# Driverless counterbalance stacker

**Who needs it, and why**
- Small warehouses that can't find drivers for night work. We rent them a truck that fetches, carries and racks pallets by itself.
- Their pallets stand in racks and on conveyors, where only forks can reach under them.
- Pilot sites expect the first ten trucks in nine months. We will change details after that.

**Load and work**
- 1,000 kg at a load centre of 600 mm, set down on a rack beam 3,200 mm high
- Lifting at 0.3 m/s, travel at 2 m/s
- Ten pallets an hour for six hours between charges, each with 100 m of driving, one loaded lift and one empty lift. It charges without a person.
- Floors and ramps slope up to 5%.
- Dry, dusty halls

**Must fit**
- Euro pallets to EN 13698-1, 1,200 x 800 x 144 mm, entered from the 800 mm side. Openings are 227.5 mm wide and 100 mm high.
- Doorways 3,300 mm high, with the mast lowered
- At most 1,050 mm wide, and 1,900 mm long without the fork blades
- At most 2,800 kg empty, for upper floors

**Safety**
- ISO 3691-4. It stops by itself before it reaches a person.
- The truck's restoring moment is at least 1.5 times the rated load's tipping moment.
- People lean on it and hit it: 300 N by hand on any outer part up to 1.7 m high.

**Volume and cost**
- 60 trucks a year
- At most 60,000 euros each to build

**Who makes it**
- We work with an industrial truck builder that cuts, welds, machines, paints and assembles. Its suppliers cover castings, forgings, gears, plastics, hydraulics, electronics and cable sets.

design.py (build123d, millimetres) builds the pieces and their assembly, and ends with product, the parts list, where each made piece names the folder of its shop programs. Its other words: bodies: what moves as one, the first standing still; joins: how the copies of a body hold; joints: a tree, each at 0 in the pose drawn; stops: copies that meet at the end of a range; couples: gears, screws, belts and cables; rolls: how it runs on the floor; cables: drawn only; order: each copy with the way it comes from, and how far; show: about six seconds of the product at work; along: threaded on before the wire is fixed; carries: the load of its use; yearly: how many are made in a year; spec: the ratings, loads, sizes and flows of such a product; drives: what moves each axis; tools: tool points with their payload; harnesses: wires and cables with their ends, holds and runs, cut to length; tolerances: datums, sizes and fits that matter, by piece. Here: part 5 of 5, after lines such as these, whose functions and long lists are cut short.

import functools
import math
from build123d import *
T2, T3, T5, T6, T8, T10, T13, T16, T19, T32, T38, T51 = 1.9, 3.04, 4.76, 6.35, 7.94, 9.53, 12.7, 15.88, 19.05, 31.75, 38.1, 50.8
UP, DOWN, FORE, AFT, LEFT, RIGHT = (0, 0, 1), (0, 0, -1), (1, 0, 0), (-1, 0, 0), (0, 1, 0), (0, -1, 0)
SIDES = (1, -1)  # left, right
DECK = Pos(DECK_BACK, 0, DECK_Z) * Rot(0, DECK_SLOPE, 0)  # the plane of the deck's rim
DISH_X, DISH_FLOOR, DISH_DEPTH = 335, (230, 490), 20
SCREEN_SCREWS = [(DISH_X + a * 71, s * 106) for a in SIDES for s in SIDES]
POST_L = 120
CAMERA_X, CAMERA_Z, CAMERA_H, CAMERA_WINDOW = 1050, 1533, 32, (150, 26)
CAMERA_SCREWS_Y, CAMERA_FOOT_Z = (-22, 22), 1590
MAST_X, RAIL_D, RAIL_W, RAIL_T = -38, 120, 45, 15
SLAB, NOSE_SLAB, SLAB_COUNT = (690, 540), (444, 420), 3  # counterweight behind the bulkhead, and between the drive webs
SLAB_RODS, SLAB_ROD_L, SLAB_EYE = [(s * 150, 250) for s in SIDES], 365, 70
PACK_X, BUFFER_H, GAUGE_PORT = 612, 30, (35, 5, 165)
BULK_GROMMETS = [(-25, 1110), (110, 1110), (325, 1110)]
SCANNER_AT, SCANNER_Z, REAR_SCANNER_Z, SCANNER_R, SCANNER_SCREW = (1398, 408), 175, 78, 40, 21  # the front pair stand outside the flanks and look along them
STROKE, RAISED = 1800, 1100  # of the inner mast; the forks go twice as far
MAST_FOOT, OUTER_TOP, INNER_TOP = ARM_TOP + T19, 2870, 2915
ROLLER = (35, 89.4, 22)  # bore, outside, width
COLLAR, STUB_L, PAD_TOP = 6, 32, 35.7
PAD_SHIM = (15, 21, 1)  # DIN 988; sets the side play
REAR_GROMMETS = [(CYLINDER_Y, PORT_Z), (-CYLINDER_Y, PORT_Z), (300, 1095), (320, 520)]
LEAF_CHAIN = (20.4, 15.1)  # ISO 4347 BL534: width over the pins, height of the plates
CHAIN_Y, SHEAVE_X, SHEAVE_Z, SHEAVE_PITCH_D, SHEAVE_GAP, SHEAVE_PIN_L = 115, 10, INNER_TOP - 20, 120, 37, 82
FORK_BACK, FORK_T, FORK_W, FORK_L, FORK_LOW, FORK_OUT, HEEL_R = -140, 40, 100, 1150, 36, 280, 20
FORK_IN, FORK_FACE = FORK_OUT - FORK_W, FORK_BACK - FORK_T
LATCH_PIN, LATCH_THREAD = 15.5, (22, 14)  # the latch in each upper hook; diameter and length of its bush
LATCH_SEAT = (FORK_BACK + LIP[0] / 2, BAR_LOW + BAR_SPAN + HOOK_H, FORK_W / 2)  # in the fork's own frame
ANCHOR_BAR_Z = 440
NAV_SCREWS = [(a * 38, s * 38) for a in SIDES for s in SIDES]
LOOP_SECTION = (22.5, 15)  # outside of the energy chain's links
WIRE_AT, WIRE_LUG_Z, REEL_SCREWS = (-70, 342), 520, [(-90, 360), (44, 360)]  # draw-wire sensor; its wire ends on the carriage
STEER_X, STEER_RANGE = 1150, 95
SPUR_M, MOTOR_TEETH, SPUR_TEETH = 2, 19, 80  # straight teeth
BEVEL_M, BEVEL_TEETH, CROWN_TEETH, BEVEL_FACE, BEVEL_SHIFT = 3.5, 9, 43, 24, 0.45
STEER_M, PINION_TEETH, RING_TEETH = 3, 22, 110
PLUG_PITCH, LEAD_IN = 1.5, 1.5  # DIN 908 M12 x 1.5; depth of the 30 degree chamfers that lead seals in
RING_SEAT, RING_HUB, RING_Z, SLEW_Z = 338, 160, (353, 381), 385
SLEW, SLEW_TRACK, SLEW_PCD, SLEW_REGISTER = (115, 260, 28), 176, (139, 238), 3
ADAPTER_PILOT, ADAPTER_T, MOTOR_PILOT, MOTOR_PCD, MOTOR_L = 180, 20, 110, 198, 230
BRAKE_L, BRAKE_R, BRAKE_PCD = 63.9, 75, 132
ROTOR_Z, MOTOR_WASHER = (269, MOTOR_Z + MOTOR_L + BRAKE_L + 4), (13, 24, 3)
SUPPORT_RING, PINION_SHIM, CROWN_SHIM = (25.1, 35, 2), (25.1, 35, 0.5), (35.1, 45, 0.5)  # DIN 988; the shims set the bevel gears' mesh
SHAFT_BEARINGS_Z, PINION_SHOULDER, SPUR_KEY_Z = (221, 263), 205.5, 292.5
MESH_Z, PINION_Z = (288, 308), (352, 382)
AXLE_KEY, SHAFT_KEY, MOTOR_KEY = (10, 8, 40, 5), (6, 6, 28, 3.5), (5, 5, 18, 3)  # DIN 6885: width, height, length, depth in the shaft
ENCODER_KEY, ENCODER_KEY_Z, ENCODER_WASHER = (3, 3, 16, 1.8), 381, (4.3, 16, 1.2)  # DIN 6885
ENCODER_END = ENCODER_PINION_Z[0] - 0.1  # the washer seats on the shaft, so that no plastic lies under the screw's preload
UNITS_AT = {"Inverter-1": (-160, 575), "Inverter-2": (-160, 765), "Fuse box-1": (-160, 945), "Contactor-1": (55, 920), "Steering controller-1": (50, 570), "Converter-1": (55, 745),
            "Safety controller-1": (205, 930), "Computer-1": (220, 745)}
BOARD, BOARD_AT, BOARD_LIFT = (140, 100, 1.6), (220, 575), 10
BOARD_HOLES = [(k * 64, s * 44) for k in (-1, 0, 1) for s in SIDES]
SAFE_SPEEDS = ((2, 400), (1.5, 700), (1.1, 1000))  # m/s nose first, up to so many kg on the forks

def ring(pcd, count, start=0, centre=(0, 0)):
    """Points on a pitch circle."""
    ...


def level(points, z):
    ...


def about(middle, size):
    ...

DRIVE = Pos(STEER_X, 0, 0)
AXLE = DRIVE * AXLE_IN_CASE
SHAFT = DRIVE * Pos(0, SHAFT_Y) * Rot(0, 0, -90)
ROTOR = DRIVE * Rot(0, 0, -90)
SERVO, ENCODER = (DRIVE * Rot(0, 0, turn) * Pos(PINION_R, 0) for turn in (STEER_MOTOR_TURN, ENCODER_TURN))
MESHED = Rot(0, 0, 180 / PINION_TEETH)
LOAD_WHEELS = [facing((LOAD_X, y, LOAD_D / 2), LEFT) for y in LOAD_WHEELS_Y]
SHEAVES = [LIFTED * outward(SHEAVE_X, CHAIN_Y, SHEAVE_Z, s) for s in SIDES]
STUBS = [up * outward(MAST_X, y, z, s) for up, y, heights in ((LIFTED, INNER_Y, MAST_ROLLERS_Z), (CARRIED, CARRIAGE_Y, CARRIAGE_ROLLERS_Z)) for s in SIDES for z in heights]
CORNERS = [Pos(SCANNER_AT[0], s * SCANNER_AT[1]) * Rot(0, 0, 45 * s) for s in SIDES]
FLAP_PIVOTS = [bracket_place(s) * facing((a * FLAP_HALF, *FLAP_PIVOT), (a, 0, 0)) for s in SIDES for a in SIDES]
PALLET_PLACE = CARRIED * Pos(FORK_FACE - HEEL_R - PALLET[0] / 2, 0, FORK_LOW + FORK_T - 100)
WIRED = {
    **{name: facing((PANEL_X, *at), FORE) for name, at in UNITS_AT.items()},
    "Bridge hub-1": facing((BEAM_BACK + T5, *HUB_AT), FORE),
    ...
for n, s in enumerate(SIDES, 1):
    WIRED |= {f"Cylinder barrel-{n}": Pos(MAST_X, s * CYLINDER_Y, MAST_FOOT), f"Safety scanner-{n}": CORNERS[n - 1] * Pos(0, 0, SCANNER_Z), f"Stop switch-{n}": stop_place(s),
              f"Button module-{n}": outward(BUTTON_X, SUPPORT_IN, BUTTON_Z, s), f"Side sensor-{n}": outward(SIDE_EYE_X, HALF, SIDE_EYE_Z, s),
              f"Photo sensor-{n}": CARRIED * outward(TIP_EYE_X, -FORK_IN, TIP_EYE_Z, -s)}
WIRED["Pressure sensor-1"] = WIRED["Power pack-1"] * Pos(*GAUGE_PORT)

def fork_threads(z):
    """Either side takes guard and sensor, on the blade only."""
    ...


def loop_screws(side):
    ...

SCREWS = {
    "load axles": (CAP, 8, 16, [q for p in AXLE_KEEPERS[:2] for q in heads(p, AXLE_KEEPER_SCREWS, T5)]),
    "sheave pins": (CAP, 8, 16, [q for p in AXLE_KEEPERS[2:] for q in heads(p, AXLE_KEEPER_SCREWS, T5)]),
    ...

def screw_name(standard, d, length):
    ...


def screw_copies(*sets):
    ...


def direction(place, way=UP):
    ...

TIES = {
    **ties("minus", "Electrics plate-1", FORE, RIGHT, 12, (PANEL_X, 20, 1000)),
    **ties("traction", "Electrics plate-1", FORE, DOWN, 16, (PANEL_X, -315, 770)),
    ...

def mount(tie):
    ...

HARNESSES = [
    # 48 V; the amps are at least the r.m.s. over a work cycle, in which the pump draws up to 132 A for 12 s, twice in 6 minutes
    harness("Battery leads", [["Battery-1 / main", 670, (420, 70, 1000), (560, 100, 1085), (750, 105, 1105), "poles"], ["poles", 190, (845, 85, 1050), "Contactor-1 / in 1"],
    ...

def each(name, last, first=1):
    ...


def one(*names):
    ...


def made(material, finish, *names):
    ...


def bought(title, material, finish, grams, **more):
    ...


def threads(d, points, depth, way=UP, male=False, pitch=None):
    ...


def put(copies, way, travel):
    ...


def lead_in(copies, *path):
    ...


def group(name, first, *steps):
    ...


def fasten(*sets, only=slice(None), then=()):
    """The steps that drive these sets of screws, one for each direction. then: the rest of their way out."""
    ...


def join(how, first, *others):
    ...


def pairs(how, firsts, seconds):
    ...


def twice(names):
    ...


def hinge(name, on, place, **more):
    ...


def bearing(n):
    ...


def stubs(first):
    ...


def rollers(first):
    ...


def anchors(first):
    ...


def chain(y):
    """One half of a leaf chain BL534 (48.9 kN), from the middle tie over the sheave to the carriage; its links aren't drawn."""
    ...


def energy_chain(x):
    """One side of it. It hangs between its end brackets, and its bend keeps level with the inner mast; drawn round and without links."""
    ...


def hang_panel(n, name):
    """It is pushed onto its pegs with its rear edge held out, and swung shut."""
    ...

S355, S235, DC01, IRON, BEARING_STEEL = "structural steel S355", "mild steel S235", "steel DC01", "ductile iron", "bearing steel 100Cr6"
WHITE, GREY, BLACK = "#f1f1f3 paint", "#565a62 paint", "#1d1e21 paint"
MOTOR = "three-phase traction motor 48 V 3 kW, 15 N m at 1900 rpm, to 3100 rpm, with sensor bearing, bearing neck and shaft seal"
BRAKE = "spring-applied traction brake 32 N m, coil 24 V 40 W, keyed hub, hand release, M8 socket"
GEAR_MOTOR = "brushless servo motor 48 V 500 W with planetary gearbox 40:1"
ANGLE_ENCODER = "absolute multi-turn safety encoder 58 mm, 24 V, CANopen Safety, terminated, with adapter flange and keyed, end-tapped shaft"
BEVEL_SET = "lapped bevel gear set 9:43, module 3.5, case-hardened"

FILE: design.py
SLEWING_RING = "sealed four-point slewing bearing 115 x 260 x 28, both rings tapped"
CYLINDER = "single-acting hydraulic mast cylinder 45/35 x 1800, 200 bar, with hose-burst valve and locating pin"
CARRIER = "energy chain {} x {} outside, 16 x 10 inside, radius 70, snap-open links, with two end brackets".format(*LOOP_SECTION)
MAST_ROLLER = "sealed mast roller bearing 35 x 89.4 x 22"
WHEEL = "antistatic polyurethane drive wheel 250 x 80, iron centre, five holes, 1600 kg"
SAFETY_SCANNER = "safety laser scanner 80 mm, 275 degrees, protective field 3 m, 24 V 7 W, with rear connector neck"
SAFETY_CONTROLLER = "safety controller 24 V, two channels, CANopen Safety, each port fused electronically at 2 A, speed monitor set to " + ", ".join("{} m/s up to {} kg".format(*step) for step in SAFE_SPEEDS)
NAV_SCANNER = "navigation laser scanner 360 degrees, 24 V 10 W"
STOP = "emergency stop button 22 mm, 40 mm head, pull release, 2 NC, M12 socket"

PIECES = {
    **made(S355, WHITE, "Rear wall", "Bulkhead", "Arm plate", "Side plate", "Wheel cheek", "Keeper cheek", "Arm hood", "Mast seat", "Top rail", "Side stay", "Pump shelf", "Shelf apron", "Skirt side", "Lower pod plate", "Upper pod plate"),
    **made(S355, BLACK, "Floor plate", "Drive web", "Bridge gusset", "Deck frame"),  # the frame is painted as one weldment, with its dark parts masked
    **made(S355, BLACK, "Mast foot", "Outer rail", "Mast lug", "Middle tie", "Top tie", "Inner rail", "Inner tie", "Head plate", "Sheave lug", "Roller stub", "Carriage plate", "Fork bar", "Anchor bar"),
    **made(S355, BLACK, "Keeper lug", "Lower fork bar", "Wire lug", "Sensor tab", "Cylinder pad", "Drive plate", "Adapter ring"),
    **made(S235, GREY, "Counterweight", "Nose weight", "Side weight", "Left support", "Right support", "Bridge beam", "Sensor visor"),
    **made(S235, "zinc steel", "Wheel spacer", "Axle washer", "Chain keeper", "Axle keeper"),
    **made(DC01, WHITE, "Left panel", "Right panel"),
    **made(DC01, GREY, "Lid", "Bay cover", "Groove cover"),
    **made(S355, BLACK, "Navigation bracket", "Navigation shelf", "Stop bracket"),
    **made(S235, BLACK, "Socket hanger", "Camera bracket", "Chain trough", "Trough foot", "Trough strap"),
    **made(DC01, BLACK, "Stop flap", "Scanner bracket", "Gear guard"),
    **made(S355, "zinc steel", "Cylinder strap"),
    **made(IRON, GREY, "Lower case", "Upper case", "Case cover"),
    **made(S355, GREY, "Case lid", "Grip liner"),
    **made("steel C45", "blackened steel", "Bearing cage", "Sheave", "Axle spacer", "Shaft spacer"),
    **made("alloy steel 42CrMo4", "blackened steel", "Drive axle", "Ring gear"),
    **made("case-hardening steel 16MnCr5", "blackened steel", "Spur wheel", "Motor pinion", "Steering pinion"),
    **made("hardened shaft steel", "blackened steel", "Load axle", "Sheave pin"),  # sold ground to h6, drawn at the nominal size
    **made("acetal (POM)", "white plastic", "Encoder pinion"),
    **made("phosphor bronze", "bronze", "Guide pad"),
    **made("aluminium 5052-H32", "aluminium", "Electrics plate"),
    **made("aluminium 6063-T6", BLACK, "Wire guard"),
    **made("ABS", "#f1f1f3 plastic", "Nose cover", "Skirt", "Cover block", "Upper shell", "Lower shell"),
    **made("ABS", "#565a62 plastic", "Deck"),
    **made("PETG", "#c81e28 plastic", "Left stop key", "Right stop key"),
    **made("acrylic", "#c63ce0 plastic", "Light band"),
    **made("FR4", "green", "Supply board"),
    "Traction motor": bought(MOTOR, "aluminium", "aluminium", 22000, threads=threads(6, level(ring(BRAKE_PCD, 3), MOTOR_L), 20, DOWN)),
    "Traction rotor": bought(MOTOR, "steel", "steel", 12000, threads=threads(12, [(0, 0, ROTOR_Z[0])], 18, male=True) + threads(6, [(0, 0, ROTOR_Z[1])], 12, DOWN)),
    "Brake": bought(BRAKE, "steel", "zinc steel", 5400, threads=threads(4, [(0, s * 36, BRAKE_L) for s in SIDES], 10, DOWN)),
    "Brake disc": bought(BRAKE, "steel", "blackened steel", 340),
    "Speed encoder": bought("bearingless magnetic safety encoder, two channels, 24 V", "aluminium", "black paint", 150),
    "Encoder magnet": bought("magnet screw M6 of the bearingless safety encoder", "stainless steel", "stainless steel", 12, threads=threads(6, [(0, 0, 0)], 10, DOWN, True)),
    "Steering motor": bought(GEAR_MOTOR, "aluminium", "black paint", 5200),
    "Steering shaft": bought(GEAR_MOTOR, "steel", "steel", 520, threads=threads(8, [(0, 0, PINION_Z[0] + 0.5)], 19.5)),
    "Steering encoder": bought(ANGLE_ENCODER, "aluminium", "aluminium", 600),
    "Encoder shaft": bought(ANGLE_ENCODER, "stainless steel", "steel", 135, threads=threads(4, [(0, 0, ENCODER_END)], 11)),
    "Bevel pinion": bought(BEVEL_SET, "hardened steel", "ground steel", 520, threads=threads(20, [(0, 0, 307)], 13, male=True, pitch=1.5)),
    "Crown wheel": bought(BEVEL_SET, "hardened steel", "ground steel", 2600),
    "Steering bearing inner ring": bought(SLEWING_RING, BEARING_STEEL, "ground steel", 3200, threads=threads(8, level(ring(SLEW_PCD[0], 8, 22.5), 0), SLEW[2])),
    "Steering bearing outer ring": bought(SLEWING_RING, BEARING_STEEL, "ground steel", 5900, threads=threads(10, level(ring(SLEW_PCD[1], 6), 0), SLEW[2])),
    "Axle bearing cup": bought("taper roller bearing 32008, 40 x 68 x 19", BEARING_STEEL, "ground steel", 90),
    "Axle bearing cone": bought("taper roller bearing 32008, 40 x 68 x 19", BEARING_STEEL, "ground steel", 180),
    "Shaft bearing cup": bought("taper roller bearing 32005, 25 x 47 x 15", BEARING_STEEL, "ground steel", 40),
    "Shaft bearing cone": bought("taper roller bearing 32005, 25 x 47 x 15", BEARING_STEEL, "ground steel", 75),
    **{f"Bearing 6205 {part} ring": {"bought": "BEARING 6205"} for part in ("inner", "outer")},
    "Shaft seal": bought("rotary shaft seal 50 x 72 x 8, type A, nbr", "rubber NBR", "black rubber", 22),
    "O-ring": {"bought": "ORING 155x2.5", "material": "rubber NBR"},
    "Oil plug": bought("screw plug DIN 908 M12x1.5 with bonded seal", "steel", "zinc steel", 14, threads=threads(12, [(0, 0, 0)], 12, DOWN, True, PLUG_PITCH)),
    "Breather": bought("low breather plug M12x1.5 with splash baffle and sintered filter", "brass", "brass", 18, threads=threads(12, [(0, 0, 0)], 10, DOWN, True, PLUG_PITCH)),
    "Fork": bought("forged fork arm 100 x 40 x 1150 to ISO 2330, 1000 kg at 600 mm, hooks ISO 2328 class 2B, with sensor holes", "alloy steel 42CrMo4", BLACK, 51000,
                   threads=threads(3, fork_threads(0), 10) + threads(3, fork_threads(FORK_W), 10, DOWN) + threads(LATCH_THREAD[0], [LATCH_SEAT], LATCH_THREAD[1], RIGHT, pitch=1.5)),
    "Fork latch": bought("fork locking pin for ISO 2328 class 2, spring-loaded, bush M22x1.5", "steel", "zinc steel", 200, threads=threads(LATCH_THREAD[0], [(0, 0, 0)], LATCH_THREAD[1], DOWN, True, 1.5)),
    "Wheel centre": bought(WHEEL, "cast iron", "grey paint", 6200),
    "Drive tyre": bought(WHEEL, "polyurethane", "#9a5a22 plastic", 1700),
    "Load wheel": bought("polyurethane load wheel 125 x 83, steel core, seats for two 6205, 950 kg", "polyurethane on steel", "#9a5a22 plastic", 3600),
    "Support washer": bought("support washer DIN 988 S 25 x 35 x 2, hardened", "steel", "steel", 7),
    **{name: bought("shim ring {:.0f} x {} x {}, steel, DIN 988".format(*size), "steel", "steel", grams) for name, size, grams in (("Pad shim", PAD_SHIM, 1.3), ("Pinion shim", PINION_SHIM, 1.8), ("Crown shim", CROWN_SHIM, 2.4))},
    "Stop sleeve": bought("spacer sleeve 10.5 x 30 x 18", "steel", "zinc steel", 88),
    "Guard sleeve": bought("spacer sleeve 3.2 x 5 x 10", "steel", "zinc steel", 1),
    "Flap sleeve": bought("spacer sleeve 4.3 x 6 x 3", "brass", "brass", 0.4),
    "Key screw": bought("thread-forming screw for plastics 4 x 12, pan head", "steel", "zinc steel", 1.6, threads=threads(4, [(0, 0, 0)], 12, DOWN, True, -1.8)),
    "Motor washer": bought("hardened washer 13 x 24 x 3, 300 HV", "steel", "steel", 7.5),
    "Encoder washer": bought("large washer 4.3 x 16 x 1.2", "steel", "zinc steel", 1.8),
    "Cover washer": bought("large washer 6.4 x 18 x 1.6", "steel", "blackened steel", 3),
    "Shell washer": bought("large washer 4.3 x 12 x 1", "steel", "zinc steel", 1),
    "Pinion washer": bought("large washer 8.4 x 30 x 2.5", "steel", "zinc steel", 13),
    **{name: bought("parallel key DIN 6885 A {} x {} x {}".format(*key), "steel C45", "steel", grams)
       for name, key, grams in (("Axle key", AXLE_KEY, 21), ("Shaft key", SHAFT_KEY, 6), ("Motor key", MOTOR_KEY, 3), ("Encoder key", ENCODER_KEY, 1.1))},
    "Cylinder barrel": bought(CYLINDER, "steel", BLACK, 17500),
    "Cylinder rod": bought(CYLINDER, "steel, hard chromed", "chrome", 14900, threads=threads(12, [(0, 0, 0)], 25, DOWN)),
    "Mast roller": bought(MAST_ROLLER, BEARING_STEEL, "ground steel", 660),
    "Mast roller inner ring": bought(MAST_ROLLER, BEARING_STEEL, "ground steel", 210),
    "Circlip": bought("shaft circlip DIN 471 35 x 1.5, groove 33 x 1.6", "spring steel", "blackened steel", 5, flexible=True),
    "Chain anchor": bought("leaf chain anchor bolt M16 for BL534, with pin", "alloy steel 42CrMo4", "zinc steel", 280, threads=threads(16, [(0, 0, 25)], 100, DOWN, True)),
    "Power pack": bought("hydraulic power pack 48 V 5.5 kW, gear pump 32 l/min, at least 29 l/min at 79 bar, 95 bar relief, check, holding and proportional lowering valves, outlet elbows, 12 l tank with sight glass", "steel", "dark grey paint", 49500,
                         threads=threads(12, [GAUGE_PORT], 14, DOWN, pitch=PLUG_PITCH)),
    "Pressure sensor": bought("safety pressure transmitter 160 bar, 24 V, two outputs 4 to 20 mA, M12x1.5 with seal", "stainless steel", "stainless steel", 90, threads=threads(12, [(0, 0, 0)], 12, DOWN, True, PLUG_PITCH)),
    "Rubber buffer": bought("rubber buffer 40 x 30, M8 socket, M8 stud shortened to 9", "rubber NR", "black rubber", 75, threads=threads(8, [(0, 0, 0)], 9, DOWN, True) + threads(8, [(0, 0, BUFFER_H)], 12, DOWN)),
    "Battery": bought("lithium-ion traction battery 48 V 200 Ah with BMS protection, thermistors, fused outlets and switched charging inlet", "steel", "#3d6b4a paint", 130000),
    "Inverter": bought("AC motor inverter 48 V 250 A peak, CANopen, two-channel safe torque off", "aluminium", "aluminium", 2600),
    "Fuse box": bought("fuse box 48 V, 80 A, 150 A and 15 A, with negative bus", "PA6-GF30 V0", "black plastic", 900),
    "Contactor": bought("main contactor 48 V 200 A, coil 24 V 6 W, with precharge and mirror contact", "PBT-GF30 V0", "black plastic", 550),
    "Steering controller": bought("servo drive 48 V 30 A peak, CANopen, two-channel safe torque off", "aluminium", "aluminium", 700),
    "Converter": bought("DC converter 48 V to 24 V 20 A, 40 A for 5 s to clear fuses, with latching remote on and off", "aluminium", "aluminium", 1000),
    "Safety controller": bought(SAFETY_CONTROLLER, "PC-ABS V0", "#e8c21a plastic", 1300),
    "Computer": bought("vehicle computer 24 V 30 W with Ethernet switch, CAN, WLAN and six digital inputs, each port fused electronically at 1 A", "aluminium", "dark grey paint", 2100),
    "Bridge hub": bought("safe I/O hub 24 V, five ports", "PBT-GF30", "#e8c21a plastic", 300),
    "Safety scanner": bought(SAFETY_SCANNER, "aluminium", BLACK, 950, threads=threads(5, [(-SCANNER_R, s * SCANNER_SCREW, 0) for s in SIDES], 12, FORE)),
    "Scanner hood": bought(SAFETY_SCANNER, "PC", "black plastic", 200),
    "Navigation scanner": bought(NAV_SCANNER, "aluminium", BLACK, 600, threads=threads(5, level(NAV_SCREWS, 0), 10)),
    "Navigation head": bought(NAV_SCANNER, "PC", "#b81e48 plastic", 200),
    "Camera": bought("3D obstacle camera 24 V 8 W", "aluminium", BLACK, 450, threads=threads(5, [(22, y, CAMERA_H / 2) for y in CAMERA_SCREWS_Y], 10, DOWN)),
    "Side sensor": bought("side guard lidar sensor 24 V 3 W, with rear connector neck", "PC", "black plastic", 150),
    "Button module": bought("three-button module 22 mm, 3 NO, 24 V", "stainless steel", "stainless steel", 160),
    "Photo sensor": bought("photoelectric sensor 24 V, M8 socket", "ABS", "black plastic", 12),
    "Carriage junction": bought("sensor junction box, three M8 ports with two signals each, M12 8-pin trunk", "PBT-GF30", "black plastic", 130, threads=threads(4, loop_screws(-1), 10, RIGHT)),
    "Mast junction": bought("cable junction box, two M12 ports", "PBT-GF30", "black plastic", 220, threads=threads(4, loop_screws(1), 10, LEFT) + threads(4, loop_screws(-1), 10, RIGHT)),
    "Chain end": bought(CARRIER, "PA6-GF30", "black plastic", 24),
    "Height sensor": bought("absolute draw-wire encoder 5 m, 24 V, CANopen Safety, terminated", "aluminium", "#2f6fd0 paint", 1400),
    "Wire end": bought("draw-wire swivel end M6", "stainless steel", "stainless steel", 15, threads=threads(6, [(0, 0, 0)], 10, male=True)),
    "Charging socket": bought("automatic charging socket 48 V 40 A", "PA6-GF30 V0", "black plastic", 480, threads=threads(5, [(s * 40, 0, 0) for s in SIDES], 12)),
    "Docking sensor": bought("optical docking sensor 24 V", "PBT-GF30", "black plastic", 110, threads=threads(5, [(s * 10, 0, 0) for s in SIDES], 12)),
    "Touch screen": bought("touch screen 9 inch with speaker, 24 V 10 W", "aluminium", "#b9bcc2 paint", 1100, threads=threads(4, [(x - DISH_X, y, 0) for x, y in SCREEN_SCREWS], 9)),
    "Light strip": bought("RGB LED strip 24 V 15 W in silicone, self-adhesive", "silicone", "white plastic", 60),
    "Stop switch": bought(STOP, "PA6", "#c81e28 plastic", 60, threads=threads(22, [(0, 0, 0)], 16, DOWN, True, 1.5)),
    "Switch nut": bought("panel nut M22 x 1.5", "PA6", "black plastic", 3, threads=threads(22, [(0, 0, 0)], 6, pitch=1.5)),
    **{name: bought(f"hexagon standoff M6 x {length}, male and female", "steel", "zinc steel", round(0.66 * length), threads=threads(6, [(0, 0, 0)], 8, DOWN, True) + threads(6, [(0, 0, length)], 15, DOWN))
       for name, length in (("Deck post", POST_L), ("Dish post", POST_L - DISH_DEPTH))},
    "Board standoff": bought("hexagon standoff M3 x 10, male and female", "brass", "brass", 2, threads=threads(3, [(0, 0, 0)], 6, DOWN, True) + threads(3, [(0, 0, BOARD_LIFT)], 7.5, DOWN)),
    "Bulkhead grommet": bought("rubber grommet for a 76 mm hole, 12.7 mm plate", "rubber EPDM", "black rubber", 22),
    "Rear grommet": bought("rubber grommet for a 76 mm hole, 16 mm plate", "rubber NBR", "black rubber", 26),
    "Panel grommet": bought("rubber grommet for an 11 mm hole, 8 mm bore, 2 mm sheet", "rubber EPDM", "black rubber", 0.6),
    "Panel peg": bought("half-length grooved pin 8 x 24, steel, ISO 8741", "steel", "zinc steel", 9.3),
    "Tie mount": bought("bonded stand-off cable tie mount 24 mm", "PA6", "black plastic", 4),
    "Tie rod": {"bought": f"ROD M20x{SLAB_ROD_L}"}, "Dowel": {"bought": "ISO2338 5x20"},
    "Nut M20": {"bought": "ISO4032 M20"}, "Nut M16": {"bought": "ISO4032 M16"}, "Pinion nut": {"bought": "ISO4032 M12"},
    "Shaft nut": {"bought": "ISO4035 M20x1.5"},  # with a fine thread it is sold as ISO 8675
    **{screw_name(standard, d, length): {"bought": f"{standard} M{d}x{length}"} for standard, d, length, _ in SCREWS.values()},
    "Pallet": bought("Euro pallet EN 13698-1", "pine", "pine", 23000, prop=True),
    "Bin": bought("small load carrier 600 x 400 x 147", "PP", "#173f9c plastic", 2100, prop=True),
}

CHEEKS, SHEAVE_LUGS, FORK_BARS = each("Keeper cheek", 2) + each("Wheel cheek", 2), each("Keeper lug", 2) + each("Sheave lug", 2), one("Fork bar", "Lower fork bar")
BODIES = {
    "chassis": one("Floor plate"),
    "gear case": one("Lower case", "Upper case", "Case lid", "Case cover", "O-ring", "Breather", "Bearing cage", "Ring gear", "Steering bearing inner ring") + each("Shaft seal", 2)
    + each("Oil plug", 2) + each("Dowel", 2) + each("Axle bearing cup", 2) + each("Shaft bearing cup", 2) + screw_copies("upper case", "cage", "case cover", "case lid", "ring gear", "steering dog"),
    "drive wheel": one("Drive axle", "Axle spacer", "Crown shim", "Crown wheel", "Axle washer", "Wheel centre", "Drive tyre") + each("Axle key", 2) + each("Axle bearing cone", 2) + screw_copies("crown wheel", "wheel"),
    "bevel shaft": one("Bevel pinion", "Pinion shim", "Shaft spacer", "Spur wheel", "Shaft nut", "Shaft key") + each("Shaft bearing cone", 2),
    "traction rotor": one("Traction rotor", "Motor key", "Motor pinion", "Motor washer", "Pinion nut", "Brake disc", "Encoder magnet") + ["Shaft key-2"],
    "steering pinion": one("Steering shaft", "Steering pinion", "Pinion washer") + ["Shaft key-3"] + screw_copies("steering pinion"),
    "encoder pinion": one("Encoder shaft", "Encoder pinion", "Encoder key", "Encoder washer") + screw_copies("encoder pinion"),
    **{f"load wheel {n}": [f"Load wheel-{n}", *each("Bearing 6205 outer ring", 2 * n, 2 * n - 1)] for n in (1, 2, 3, 4)},
    "inner mast": one("Inner tie", "Head plate") + each("Chain keeper", 2) + each("Inner rail", 2) + each("Cylinder rod", 2) + each("Sheave lug", 2) + each("Keeper lug", 2) + each("Sheave pin", 2)
    + each("Axle keeper", 4, 3) + each("Bearing 6205 inner ring", 12, 9) + each("Support washer", 14, 9)
    + [copy for name in ("Roller stub", "Guide pad", "Pad shim", "Mast roller inner ring", "Circlip") for copy in each(name, 4)] + screw_copies("sheave pins", "rods", "keepers"),
    "carriage": one("Anchor bar", "Carriage junction", "Sensor tab", "Wire lug", "Wire end") + each("Carriage plate", 2) + FORK_BARS + each("Fork", 2) + each("Fork latch", 2)
    + each("Wire guard", 2) + each("Guard sleeve", 4) + each("Photo sensor", 3) + each("Chain anchor", 4, 3) + each("Nut M16", 8, 5)
    + [copy for name in ("Roller stub", "Guide pad", "Pad shim", "Mast roller inner ring", "Circlip") for copy in each(name, 8, 5)] + screw_copies("fork stops", "guards", "photo sensors", "carriage junction")
    + ["Chain end-2"] + screw_copies("chain ends")[2:] + [mount(tie) for tie, (_, host, _) in TIES.items() if "fork" in host.lower()],
    **{f"sheave {n}": [f"Sheave-{n}", *each("Bearing 6205 outer ring", 8 + 2 * n, 7 + 2 * n)] for n in (1, 2)},
    **{f"roller {n}": [f"Mast roller-{n}"] for n in range(1, 9)},
    "pallet": one("Pallet") + each("Bin", 4),
}

JOINS = [
    # MAG fillet welds; where a slab lies against a seam, the edge is ground to a bevel and the weld dressed flush
    *join("weld", "Floor plate-1", "Rear wall-1", "Bulkhead-1", *each("Arm plate", 2), *each("Side plate", 2), *each("Drive web", 2), *each("Skirt side", 2)),
    *join("weld", "Rear wall-1", "Mast seat-1", *each("Arm plate", 2), *CHEEKS, *each("Top rail", 2), *each("Side stay", 2), *each("Arm hood", 2)),
    *join("weld", "Bulkhead-1", "Pump shelf-1", *each("Side plate", 2), *each("Drive web", 2), *each("Top rail", 2), *each("Side stay", 2), *each("Bridge gusset", 2)),
    *join("weld", "Mast seat-1", *CHEEKS), *pairs("weld", each("Arm hood", 2), each("Arm plate", 2)),
    *join("weld", "Pump shelf-1", "Shelf apron-1"), *join("weld", "Deck frame-1", *each("Side plate", 2)), *pairs("weld", each("Grip liner", 2), each("Side plate", 2)),
    *[j for n in (1, 2) for j in join("weld", f"Outer rail-{n}", "Mast foot-1", "Middle tie-1", "Top tie-1", f"Mast lug-{n}") + join("weld", f"Inner rail-{n}", "Inner tie-1", "Head plate-1")
      + join("weld", f"Carriage plate-{n}", "Anchor bar-1", *FORK_BARS)],
    *join("weld", "Head plate-1", *SHEAVE_LUGS), *pairs("weld", each("Roller stub", 8), twice(each("Inner rail", 2) + each("Carriage plate", 2))),
    *join("weld", "Bridge beam-1", "Left support-1", "Right support-1"), *join("weld", "Navigation shelf-1", "Navigation bracket-1"), *pairs("weld", each("Sensor visor", 2), one("Left support", "Right support")),
    *pairs("weld", each("Lower pod plate", 2) + each("Upper pod plate", 2), 2 * each("Skirt side", 2)), *pairs("weld", one("Wire lug", "Sensor tab"), FORK_BARS), *join("weld", "Chain trough-1", "Trough foot-1", "Trough strap-1"),
    *pairs("press", each("Mast roller inner ring", 8), each("Roller stub", 8)), *pairs("press", each("Guide pad", 8), each("Roller stub", 8)), *pairs("snap", each("Circlip", 8), each("Roller stub", 8)),
    *pairs("press", each("Bearing 6205 outer ring", 12), twice(each("Load wheel", 4) + each("Sheave", 2))),
    *join("press", "Lower case-1", "Shaft seal-1", *each("Axle bearing cup", 2)), *join("press", "Drive axle-1", *each("Axle bearing cone", 2)),
    *join("press", "Bearing cage-1", *each("Shaft bearing cup", 2)), *join("press", "Bevel pinion-1", *each("Shaft bearing cone", 2)),
    *join("press", "Upper case-1", *each("Dowel", 2)), *join("press", "Case lid-1", "Shaft seal-2"), *join("press", "Bulkhead-1", *each("Panel peg", 6)),
    # Solvent cement on ABS and acrylic, the light strip's own tape, structural acrylic on the rest
    *join("glue", "Nose cover-1", *each("Cover block", 4)), *join("glue", "Light band-1", "Nose cover-1", "Light strip-1"),
    *[[mount(tie), host, "glue"] for tie, (_, host, _) in TIES.items()],
    *[[tote, "Pallet-1", "rests"] for tote in each("Bin", 4)],
]

LIFT_RANGE = [-RAISED, STROKE - RAISED]
JOINTS = [
    hinge("steering", "chassis", DRIVE * Pos(0, 0, SLEW_Z + SLEW[2] / 2), moves="gear case", range=[-STEER_RANGE, STEER_RANGE]),  # the dog meets its stops just beyond
    hinge("traction", "gear case", AXLE, moves="drive wheel"),
    hinge("bevel shaft", "gear case", SHAFT * Pos(0, 0, sum(SHAFT_BEARINGS_Z) / 2)),
    hinge("traction rotor", "gear case", ROTOR * Pos(0, 0, RING_SEAT)),
    hinge("steering pinion", "chassis", WIRED["Steering motor-1"]),
    hinge("encoder pinion", "chassis", WIRED["Steering encoder-1"]),
    *[hinge(f"load wheel {n}", "chassis", place) for n, place in enumerate(LOAD_WHEELS, 1)],
    {"name": "lift", "type": "slide", "on": "chassis", "moves": "inner mast", "at": [MAST_X, 0, MAST_FOOT + RAISED], "axis": UP, "range": LIFT_RANGE},
    {"name": "carriage", "type": "slide", "on": "inner mast", "moves": "carriage", "at": [MAST_X, 0, ANCHOR_BAR_Z + 2 * RAISED], "axis": UP, "range": LIFT_RANGE},
    *[hinge(f"sheave {n}", "inner mast", place) for n, place in enumerate(SHEAVES, 1)],
    *[hinge(f"roller {n}", "inner mast" if n <= 4 else "carriage", place * Pos(0, 0, COLLAR + ROLLER[2] / 2)) for n, place in enumerate(STUBS, 1)],
    {"name": "pallet", "type": "slide", "on": "carriage", "moves": "pallet", "at": list(PALLET_PLACE.position), "axis": AFT, "range": [0, 1300], "loose": True},
]

BOTH = ((1, LEFT), (2, RIGHT))
MOUNT_WAYS = {"Top rail-1": [(0, -120, 0), (0, 0, 300)], "Rear wall-1": [(60, 0, 0), (0, 0, 1100)], "Side plate-1": [(700, 0, 0)], "Bridge beam-1": [(0, 30, 0), (400, 0, 0)],
              "Side stay-1": [(0, 0, 300)], "Side stay-2": [(0, 0, 300)]}
ORDER = [
    # Frame
    {"put": ["Floor plate-1"]}, put(one("Rear wall", "Bulkhead"), UP, 50), put(each("Drive web", 2), FORE, 50), put("Pump shelf-1", AFT, 50), put("Shelf apron-1", AFT, 50), put(each("Bridge gusset", 2), FORE, 50),
    put(CHEEKS, AFT, 50), put("Mast seat-1", AFT, 200), put(each("Side stay", 2), UP, 300), put(each("Top rail", 2), UP, 60),
    *[put(f"{name}-{n}", way, 50) for name in ("Arm hood", "Arm plate", "Side plate", "Skirt side", "Lower pod plate", "Upper pod plate") for n, way in BOTH], put(["Deck frame-1", *each("Grip liner", 2)], FORE, 150),
    put(each("Panel peg", 6), AFT, 30),
    # Load wheels
    *[step for n in (1, 2, 3, 4) for step in (group(f"load wheel {n}", f"Load wheel-{n}", put(bearing(2 * n - 1), LEFT, 20), put(f"Wheel spacer-{n}", RIGHT, 80), put(bearing(2 * n), RIGHT, 20),
                                                    put(f"Support washer-{2 * n - 1}", LEFT, 5), put(f"Support washer-{2 * n}", RIGHT, 5)), put(f"@load wheel {n}", DOWN, 110))],
    *[put(f"Load axle-{n}", way, 232) for n, way in BOTH], put(each("Axle keeper", 2), DOWN, 35), *fasten("load axles"),
    # Counterweight
    *[lead_in(f"Counterweight-{n}", (n * T51 - 400, 0, 0), (0, 0, 1200)) for n in range(1, SLAB_COUNT + 1)],
    *[put(copy, FORE, 720) for copy in each("Nose weight", SLAB_COUNT) + each("Side weight", 4)], *fasten("side weights"),
    put(each("Tie rod", 2), AFT, SLAB_ROD_L + 5), put(each("Nut M20", 2), FORE, 30), put(each("Nut M20", 4, 3), AFT, 30),
    # Drive unit
    group("pinion cage", "Bevel pinion-1", put("Pinion shim-1", UP, 120), put(one("Shaft bearing cone", "Shaft bearing cup"), UP, 120), put("Shaft spacer-1", UP, 120), put("Bearing cage-1", UP, 120),
          put(["Shaft bearing cone-2", "Shaft bearing cup-2"], UP, 60), put("Shaft key-1", RIGHT, 10)),
    group("case cover", "Case cover-1", put("O-ring-1", RIGHT, 10), put("Oil plug-1", LEFT, 15)),
    group("turntable", "Case lid-1", put(["Shaft seal-2", "Breather-1"], UP, 15), put("Ring gear-1", UP, 10), put(one("Steering bearing inner ring", "Steering bearing outer ring"), UP, 10), *fasten("ring gear", "steering dog")),
    group("gear unit", "Lower case-1", put(one("Axle bearing cone", "Axle bearing cup"), RIGHT, 35), put("Shaft seal-1", RIGHT, 15), put("Drive axle-1", RIGHT, 120), put("Axle spacer-1", LEFT, 130),
          put(["Axle bearing cone-2", "Axle bearing cup-2"], LEFT, 110), put("Crown shim-1", LEFT, 90), *[lead_in(f"Axle key-{n}", (0, 0, z), (0, 90, 0)) for n, z in ((1, -12), (2, 12))], put("Crown wheel-1", LEFT, 90),
          put("Axle washer-1", LEFT, 40), *fasten("crown wheel"), put("Upper case-1", UP, 20), *fasten("upper case"), put("@pinion cage", UP, 160), *fasten("cage"), put("Spur wheel-1", UP, 50), put("Shaft nut-1", UP, 20),
          put("@case cover", LEFT, 15), *fasten("case cover"), put(each("Dowel", 2), UP, 15), put("@turntable", UP, 20), *fasten("case lid"), put("Oil plug-2", FORE, 15), put(one("Wheel centre", "Drive tyre"), RIGHT, 220), *fasten("wheel")),
    group("traction motor", one("Traction motor", "Traction rotor"), put("Motor key-1", RIGHT, 10), put("Motor pinion-1", DOWN, 45), put("Motor washer-1", DOWN, 20), put("Pinion nut-1", DOWN, 20),
          put("Shaft key-2", RIGHT, 10), put(one("Brake", "Brake disc"), UP, 80), *fasten("brake"), put("Encoder magnet-1", UP, 15), put("Speed encoder-1", UP, 20), *fasten("speed encoder")),
    group("steering motor", one("Steering motor", "Steering shaft"), put("Shaft key-3", direction(SERVO * MESHED, FORE), 10), put("Steering pinion-1", DOWN, 35), put("Pinion washer-1", DOWN, 5), *fasten("steering pinion")),
    group("steering encoder", one("Steering encoder", "Encoder shaft"), put("Encoder key-1", direction(ENCODER * MESHED, FORE), 10), put("Encoder pinion-1", DOWN, 35), put("Encoder washer-1", DOWN, 5),
          *fasten("encoder pinion")),
    group("drive", "Drive plate-1", put(each("Stop sleeve", 2), DOWN, 20), *fasten("steering stops"), put("@gear unit", DOWN, 60), put("Adapter ring-1", UP, 20), *fasten("slewing ring"),
          put("@steering motor", UP, 100), *fasten("steering motor"), put("@steering encoder", UP, 100), *fasten("steering encoder"), put("@traction motor", UP, 420), *fasten("motor")),
    lead_in("@drive", (0, 0, 50), (600, 0, 0)), *fasten("drive plate", then=[(600, 0, 0)]),
    # Mast
    group("carriage", "Anchor bar-1", *[put(f"Carriage plate-{n}", way, 20) for n, way in BOTH], put(FORK_BARS, AFT, 20), put("Sensor tab-1", AFT, 20), put("Wire lug-1", LEFT, 80),
          *stubs(5), *rollers(5), *anchors(3), put("Carriage junction-1", DOWN, 20), *fasten("carriage junction")),
    group("inner mast", "Head plate-1", put(SHEAVE_LUGS, DOWN, 20), put(each("Inner rail", 2), DOWN, 80), put("Inner tie-1", FORE, 20), *stubs(1), *rollers(1),
          *[step for n, way in BOTH for back in [(0, -way[1], 0)] for step in (
              group(f"sheave {n}", f"Sheave-{n}", put(bearing(7 + 2 * n), way, 20), put(f"Support washer-{12 + n}", back, 20), put(bearing(8 + 2 * n), back, 20),
                    put(f"Support washer-{7 + 2 * n}", way, 5), put(f"Support washer-{8 + 2 * n}", back, 5)),
              put(f"@sheave {n}", UP, 150), put(f"Sheave pin-{n}", back, 72))], put(each("Axle keeper", 4, 3), DOWN, 20), *fasten("sheave pins"),
          put(each("Chain keeper", 2), UP, 10), *fasten("keepers"), put("@carriage", DOWN, 1700)),
    group("trough", "Chain trough-1", put("Trough foot-1", DOWN, 10), put("Trough strap-1", LEFT, 10)),
    group("mast", "Mast foot-1", put(each("Outer rail", 2), UP, 20), put(one("Middle tie", "Top tie") + each("Mast lug", 2), FORE, 20), put("Height sensor-1", LEFT, 100), *fasten("height sensor"),
          *[step for n, way in BOTH for step in (lead_in([f"Cylinder barrel-{n}", f"Cylinder rod-{n}"], (0, 0, 20), (-300, 0, 0)), put(f"Cylinder pad-{n}", AFT, 130),
                                                 put(each("Cylinder strap", 2 * n, 2 * n - 1), way, 65))], *fasten("straps"),
          put("@trough", AFT, 150), *fasten("trough foot"), put("@inner mast", UP, 2750), *fasten("rods"), *anchors(1), put("Mast junction-1", DOWN, 20), *fasten("mast junction"),
          *fasten("trough strap", then=[(0, 0, 300), (-300, 0, 0)]), put("Wire end-1", DOWN, 15),
          put("Chain end-1", RIGHT, 30), put("Chain end-2", LEFT, 30), *fasten("chain ends")),
    put("@mast", AFT, 300), *fasten("mast foot", only=slice(2), then=[(0, 0, 500), (0, 700, 0)]), *fasten("mast foot", only=slice(2, 4)), *fasten("mast lugs"),
    *[put(f"Fork-{n}", way, 240) for n, way in BOTH], put(each("Fork latch", 2), UP, 50), *fasten("fork stops"),
    *[put(f"Photo sensor-{n}", (0, -way[1], 0), 30) for n, way in BOTH], put("Photo sensor-3", AFT, 20), *fasten("photo sensors"),
    # Hydraulics and electrics
    put(each("Bulkhead grommet", len(BULK_GROMMETS)), AFT, 20), put(each("Rear grommet", len(REAR_GROMMETS)), FORE, 25),
    put(["Safety scanner-3", "Scanner hood-3"], AFT, 200), *fasten("rear scanner", then=[(0, 0, 1200)]),
    put(each("Rubber buffer", 4), UP, 15), group("power pack", "Power pack-1", put("Pressure sensor-1", UP, 20)), put("@power pack", UP, 420), *fasten("power pack"),
    group("electrics", "Electrics plate-1", put(list(UNITS_AT), FORE, 20), *fasten("units"), put(each("Board standoff", len(BOARD_HOLES)), FORE, 10), put("Supply board-1", FORE, 20), *fasten("board")),
    put("@electrics", UP, 750), *fasten("electrics plate", then=[(90, 0, 0), (0, 0, 800)]),
    *[step for n, corner in enumerate(CORNERS, 1) for step in (group(f"scanner {n}", f"Scanner bracket-{n}", put([f"Safety scanner-{n}", f"Scanner hood-{n}"], direction(corner, FORE), 20),
                                                                     *fasten("scanners", only=slice(2 * n - 2, 2 * n))), put(f"@scanner {n}", FORE, 200))], *fasten("scanner brackets"),
    put("Gear guard-1", FORE, 150), *fasten("gear guard"),
    group("nose sockets", "Socket hanger-1", put(one("Charging socket", "Docking sensor"), FORE, 10), *fasten("nose sockets")), put("@nose sockets", UP, 60), *fasten("hanger"),
    # Sensor bridge
    group("bridge", "Bridge beam-1", put("Left support-1", LEFT, 20), put("Right support-1", RIGHT, 20), put(each("Sensor visor", 2), UP, 60),
          *[put(f"Button module-{n}", (0, -way[1], 0), 30) for n, way in BOTH], *fasten("button modules"),
          *[put(f"Side sensor-{n}", way, 20) for n, way in BOTH], *fasten("side sensors"), put("Stop switch-3", AFT, 70), put("Switch nut-3", FORE, 70),
          put(one("Bridge hub", "Camera bracket"), FORE, 120), *fasten("hub", "camera bracket"), put("Camera-1", DOWN, 20), *fasten("camera")),
    put("@bridge", UP, 200), *fasten("supports"),
    # Wiring
    *[lead_in(mount(tie), Vector(direction(place)) * 30, *MOUNT_WAYS.get(host, ())) for tie, (place, host, _) in TIES.items()],
    *[put(copies, (0, -way[1], 0), 30) for n, way in BOTH for copies in (each("Guard sleeve", 2 * n, 2 * n - 1), f"Wire guard-{n}")], *fasten("guards"),
    group("navigation", "Navigation bracket-1", put("Navigation shelf-1", UP, 10), put(one("Navigation scanner", "Navigation head"), UP, 10), *fasten("navigation scanner")), put("@navigation", FORE, 30), *fasten("navigation bracket"),
    lead_in("Battery-1", (0, 0, 1050), (40, 0, 0), (0, 0, 150), (0, -800, 0)), *fasten("battery"),
    # Covers
    lead_in("Bay cover-1", (0, 0, 40), (-300, 0, 0), (0, -850, 0)), *fasten("bay cover"), *[put(f"Groove cover-{n}", (0, -way[1], 0), 10) for n, way in BOTH], *fasten("groove covers"),
    put("Upper shell-1", FORE, 300), put("Lower shell-1", FORE, 300), put(each("Shell washer", 4), UP, 10), put(each("Shell washer", 8, 5), DOWN, 10), *fasten("shells"),
    put("Skirt-1", FORE, 250), *[put(each("Shell washer", 8 + 2 * n, 7 + 2 * n), way, 10) for n, way in BOTH], *fasten("skirt", "nose pegs"),
    group("nose", "Nose cover-1", put(each("Cover block", 4), AFT, 50), put("Light band-1", UP, 20), put("Light strip-1", AFT, 300)), lead_in("@nose", (0, 0, 270), (600, 0, 0)),
    put(each("Cover washer", 2), direction(DECK), 120), *fasten("nose"),
    *[step for n, way in BOTH for step in (
        group(f"key {n}", ("Left stop key-1", "Right stop key-1")[n - 1], put(f"Stop flap-{n}", (0, -way[1], 0), 20), put(each("Key screw", 2 * n, 2 * n - 1), (0, -way[1], 0), 20)),
        group(f"stop {n}", f"Stop bracket-{n}", put(f"Stop switch-{n}", way, 70), put(f"Switch nut-{n}", (0, -way[1], 0), 70), put(f"@key {n}", direction(DECK), 90),
              *[put(f"Flap sleeve-{k}", direction(FLAP_PIVOTS[k - 1]), 10) for k in (2 * n - 1, 2 * n)], *fasten("stop flaps", only=slice(2 * n - 2, 2 * n))),
        put(f"@stop {n}", UP, 150))], *fasten("stop brackets"),
    lead_in(each("Deck post", 6) + each("Dish post", 4), Vector(direction(DECK)) * 160, (700, 0, 0)),
    lead_in("Lid-1", (0, 0, 50), (0, -850, 0)), *fasten("lid"),
    group("deck", "Deck-1", put("Touch screen-1", direction(DECK), 60), *fasten("screen")), put("@deck", direction(DECK), 80), put(each("Cover washer", 6, 3), direction(DECK), 10), *fasten("deck"),
    *hang_panel(1, "Left panel-1"), *hang_panel(2, "Right panel-1"), *fasten("panels"),
    put("Pallet-1", AFT, 1250), put(each("Bin", 4), UP, 50),
]

product = {
    "name": "Driverless counterbalance stacker",
    "yearly": 60,
    "pieces": PIECES,
    "bodies": BODIES,
    "joins": JOINS,
    "joints": JOINTS,
    "stops": [{"joint": "lift", "at": LIFT_RANGE[0], "between": ["Inner rail-1", "Mast foot-1"]}, {"joint": "lift", "at": LIFT_RANGE[1], "between": ["Cylinder rod-1", "Cylinder barrel-1"]}],
    "couples": [
        {"follows": "bevel shaft", "drive": "traction", "ratio": CROWN_TEETH / BEVEL_TEETH, "between": ["Bevel pinion-1", "Crown wheel-1"]},
        {"follows": "traction rotor", "drive": "bevel shaft", "ratio": -SPUR_TEETH / MOTOR_TEETH, "between": ["Motor pinion-1", "Spur wheel-1"]},
        *[{"follows": name.lower(), "drive": "steering", "ratio": -RING_TEETH / PINION_TEETH, "between": [f"{name}-1", "Ring gear-1"]} for name in ("Steering pinion", "Encoder pinion")],
        {"follows": "carriage", "drive": "lift", "ratio": 1, "cable": True},  # two leaf chains, pinned to their anchors as the mast is built
    ],
    "drives": [
        {"joint": "traction", "by": ["Traction motor-1", "Traction rotor-1"], "with": "steering", "rated": 285, "peak": 480, "speed": 917, "brake": True},  # 15 N m x 20.1 x 0.95; 2 m/s
        {"joint": "steering", "by": ["Steering motor-1", "Steering shaft-1"], "rated": 270, "peak": 540, "speed": 90},  # 1.6 N m x 40 x 5 x 0.85
        {"joint": "lift", "by": ["Cylinder barrel-1", "Cylinder rod-1"], "rated": 28600, "peak": 30200, "speed": 150, "brake": True},  # both 45 mm bores, at 90 and 95 bar; the brake is a seat valve
    ],
    "tools": [{"on": "Fork-1", "at": [FORK_FACE - 600, 0, FORK_LOW + FORK_T + 2 * RAISED], "payload_kg": 1000}],
    "carries": [{"on": each("Fork", 2), "newtons": 9810}],
    "rolls": {"along": FORE, "wheels": [["traction", "Drive tyre-1"], *[[f"load wheel {n}", f"Load wheel-{n}"] for n in (1, 2, 3, 4)]], "driven_by": "traction"},
    # 48 V: battery 200 Ah > contactor 200 A > fuse box > traction inverter (80 A), pump inverter (150 A), steering controller (15 A) > their motors; the charging socket feeds the battery's own inlet, 40 A.
    # 24 V, 20 A, 13.5 drawn at most: battery's fused outlet > converter, switched by the right-hand buttons > supply board > computer (4.2 A, fuse 7.5 A: screen, camera, navigation scanner, carriage sensors,
    # the drives' logic), safety controller (7.8 A, fuse 15 A), light strip and lowering valve (1.5 A, fuse 2.5 A). Each port of the computer (1 A) and of the safety controller (2 A) has its own fuse, which the 0.14 mm2 cores bear.
    # Safety controller, two channels: in, two stop switches, three scanners, bridge hub (third stop switch, start, reset and mode buttons on the left, side sensors), speed, lift pressure and docking sensors,
    # and the absolute steering angle and fork height, each on a CANopen Safety line; out, torque off for both inverters, torque off for the steering, contactor coil, brake, holding valve.
    # A stop takes the torque off traction and pump, applies the brake and shuts the holding valve. The steering holds its angle for 5 s; then its torque goes off, and the contactor drops.
    # That time is counted, not measured, because a locked wheel reads as standstill. The truck also stops if the steering encoder and the steering motor's count differ by 2 degrees.
    # The load lightens the braked wheel, so the weighed load sets the safely limited speed (ISO 3691-4): nose first, the steps of SAFE_SPEEDS, which end at 42, 60 and 79 bar.
    # From each the truck stops within 2.7 m, inside the scanners' 3 m field, after 0.3 s of reaction and sliding at a friction of 0.4 down a slope of 5%. Floors slope no more, and on a slope the load points uphill.
    # 0.3 m/s forks first, where the load hides the scanner, and with raised forks, over 79 bar or without a valid weight.
    # The pressure sensor, on the cylinders' side of the holding valve, weighs the load: 79 bar is 1000 kg, and over 85 bar the truck only lowers. Under 11 bar the chains are slack, and lowering stops.
    # CAN: computer > steering controller > inverters > battery; computer > supply board.
    "cables": [*[chain(y) for s in SIDES for y in about(s * CHAIN_Y, LEAF_CHAIN[0] - LEAF_CHAIN[1])], *[energy_chain(x) for x in about(0, LOOP_SECTION[0] - LOOP_SECTION[1])],
               {"d": 1.2, "finish": "stainless steel", "through": [["chassis", [*WIRE_AT, MAST_FOOT + 200], UP], ["carriage", [*WIRE_AT, WIRE_LUG_Z + 2 * RAISED - 18], UP]]}],  # the height sensor's wire
    "harnesses": HARNESSES,
    # A fixture with plugs in the cage's bore and the seal's seat sets the spur gears' centre distance; the lid is screwed down, and both dowel holes are drilled and reamed through the pair.
    "tolerances": {"together": [["Upper case", "Case lid"]]},
    "order": ORDER,
    "show": [{"light": True, "seconds": 0.3}, {"move": {"lift": 100}, "seconds": 0.7}, {"move": {"traction": 540}, "seconds": 1.5}, {"move": {"lift": -1000}, "seconds": 2},
             {"move": {"steering": 90}, "seconds": 0.7}, {"move": {"steering": 0}, "seconds": 0.7}, {"move": {"lift": 100}, "seconds": 2}, {"move": {"traction": 0}, "seconds": 1.5}, {"move": {"lift": 0}, "seconds": 0.6}],
    "spec": {"grams": 2300000, "volts": 48, "watts": 9480},
}
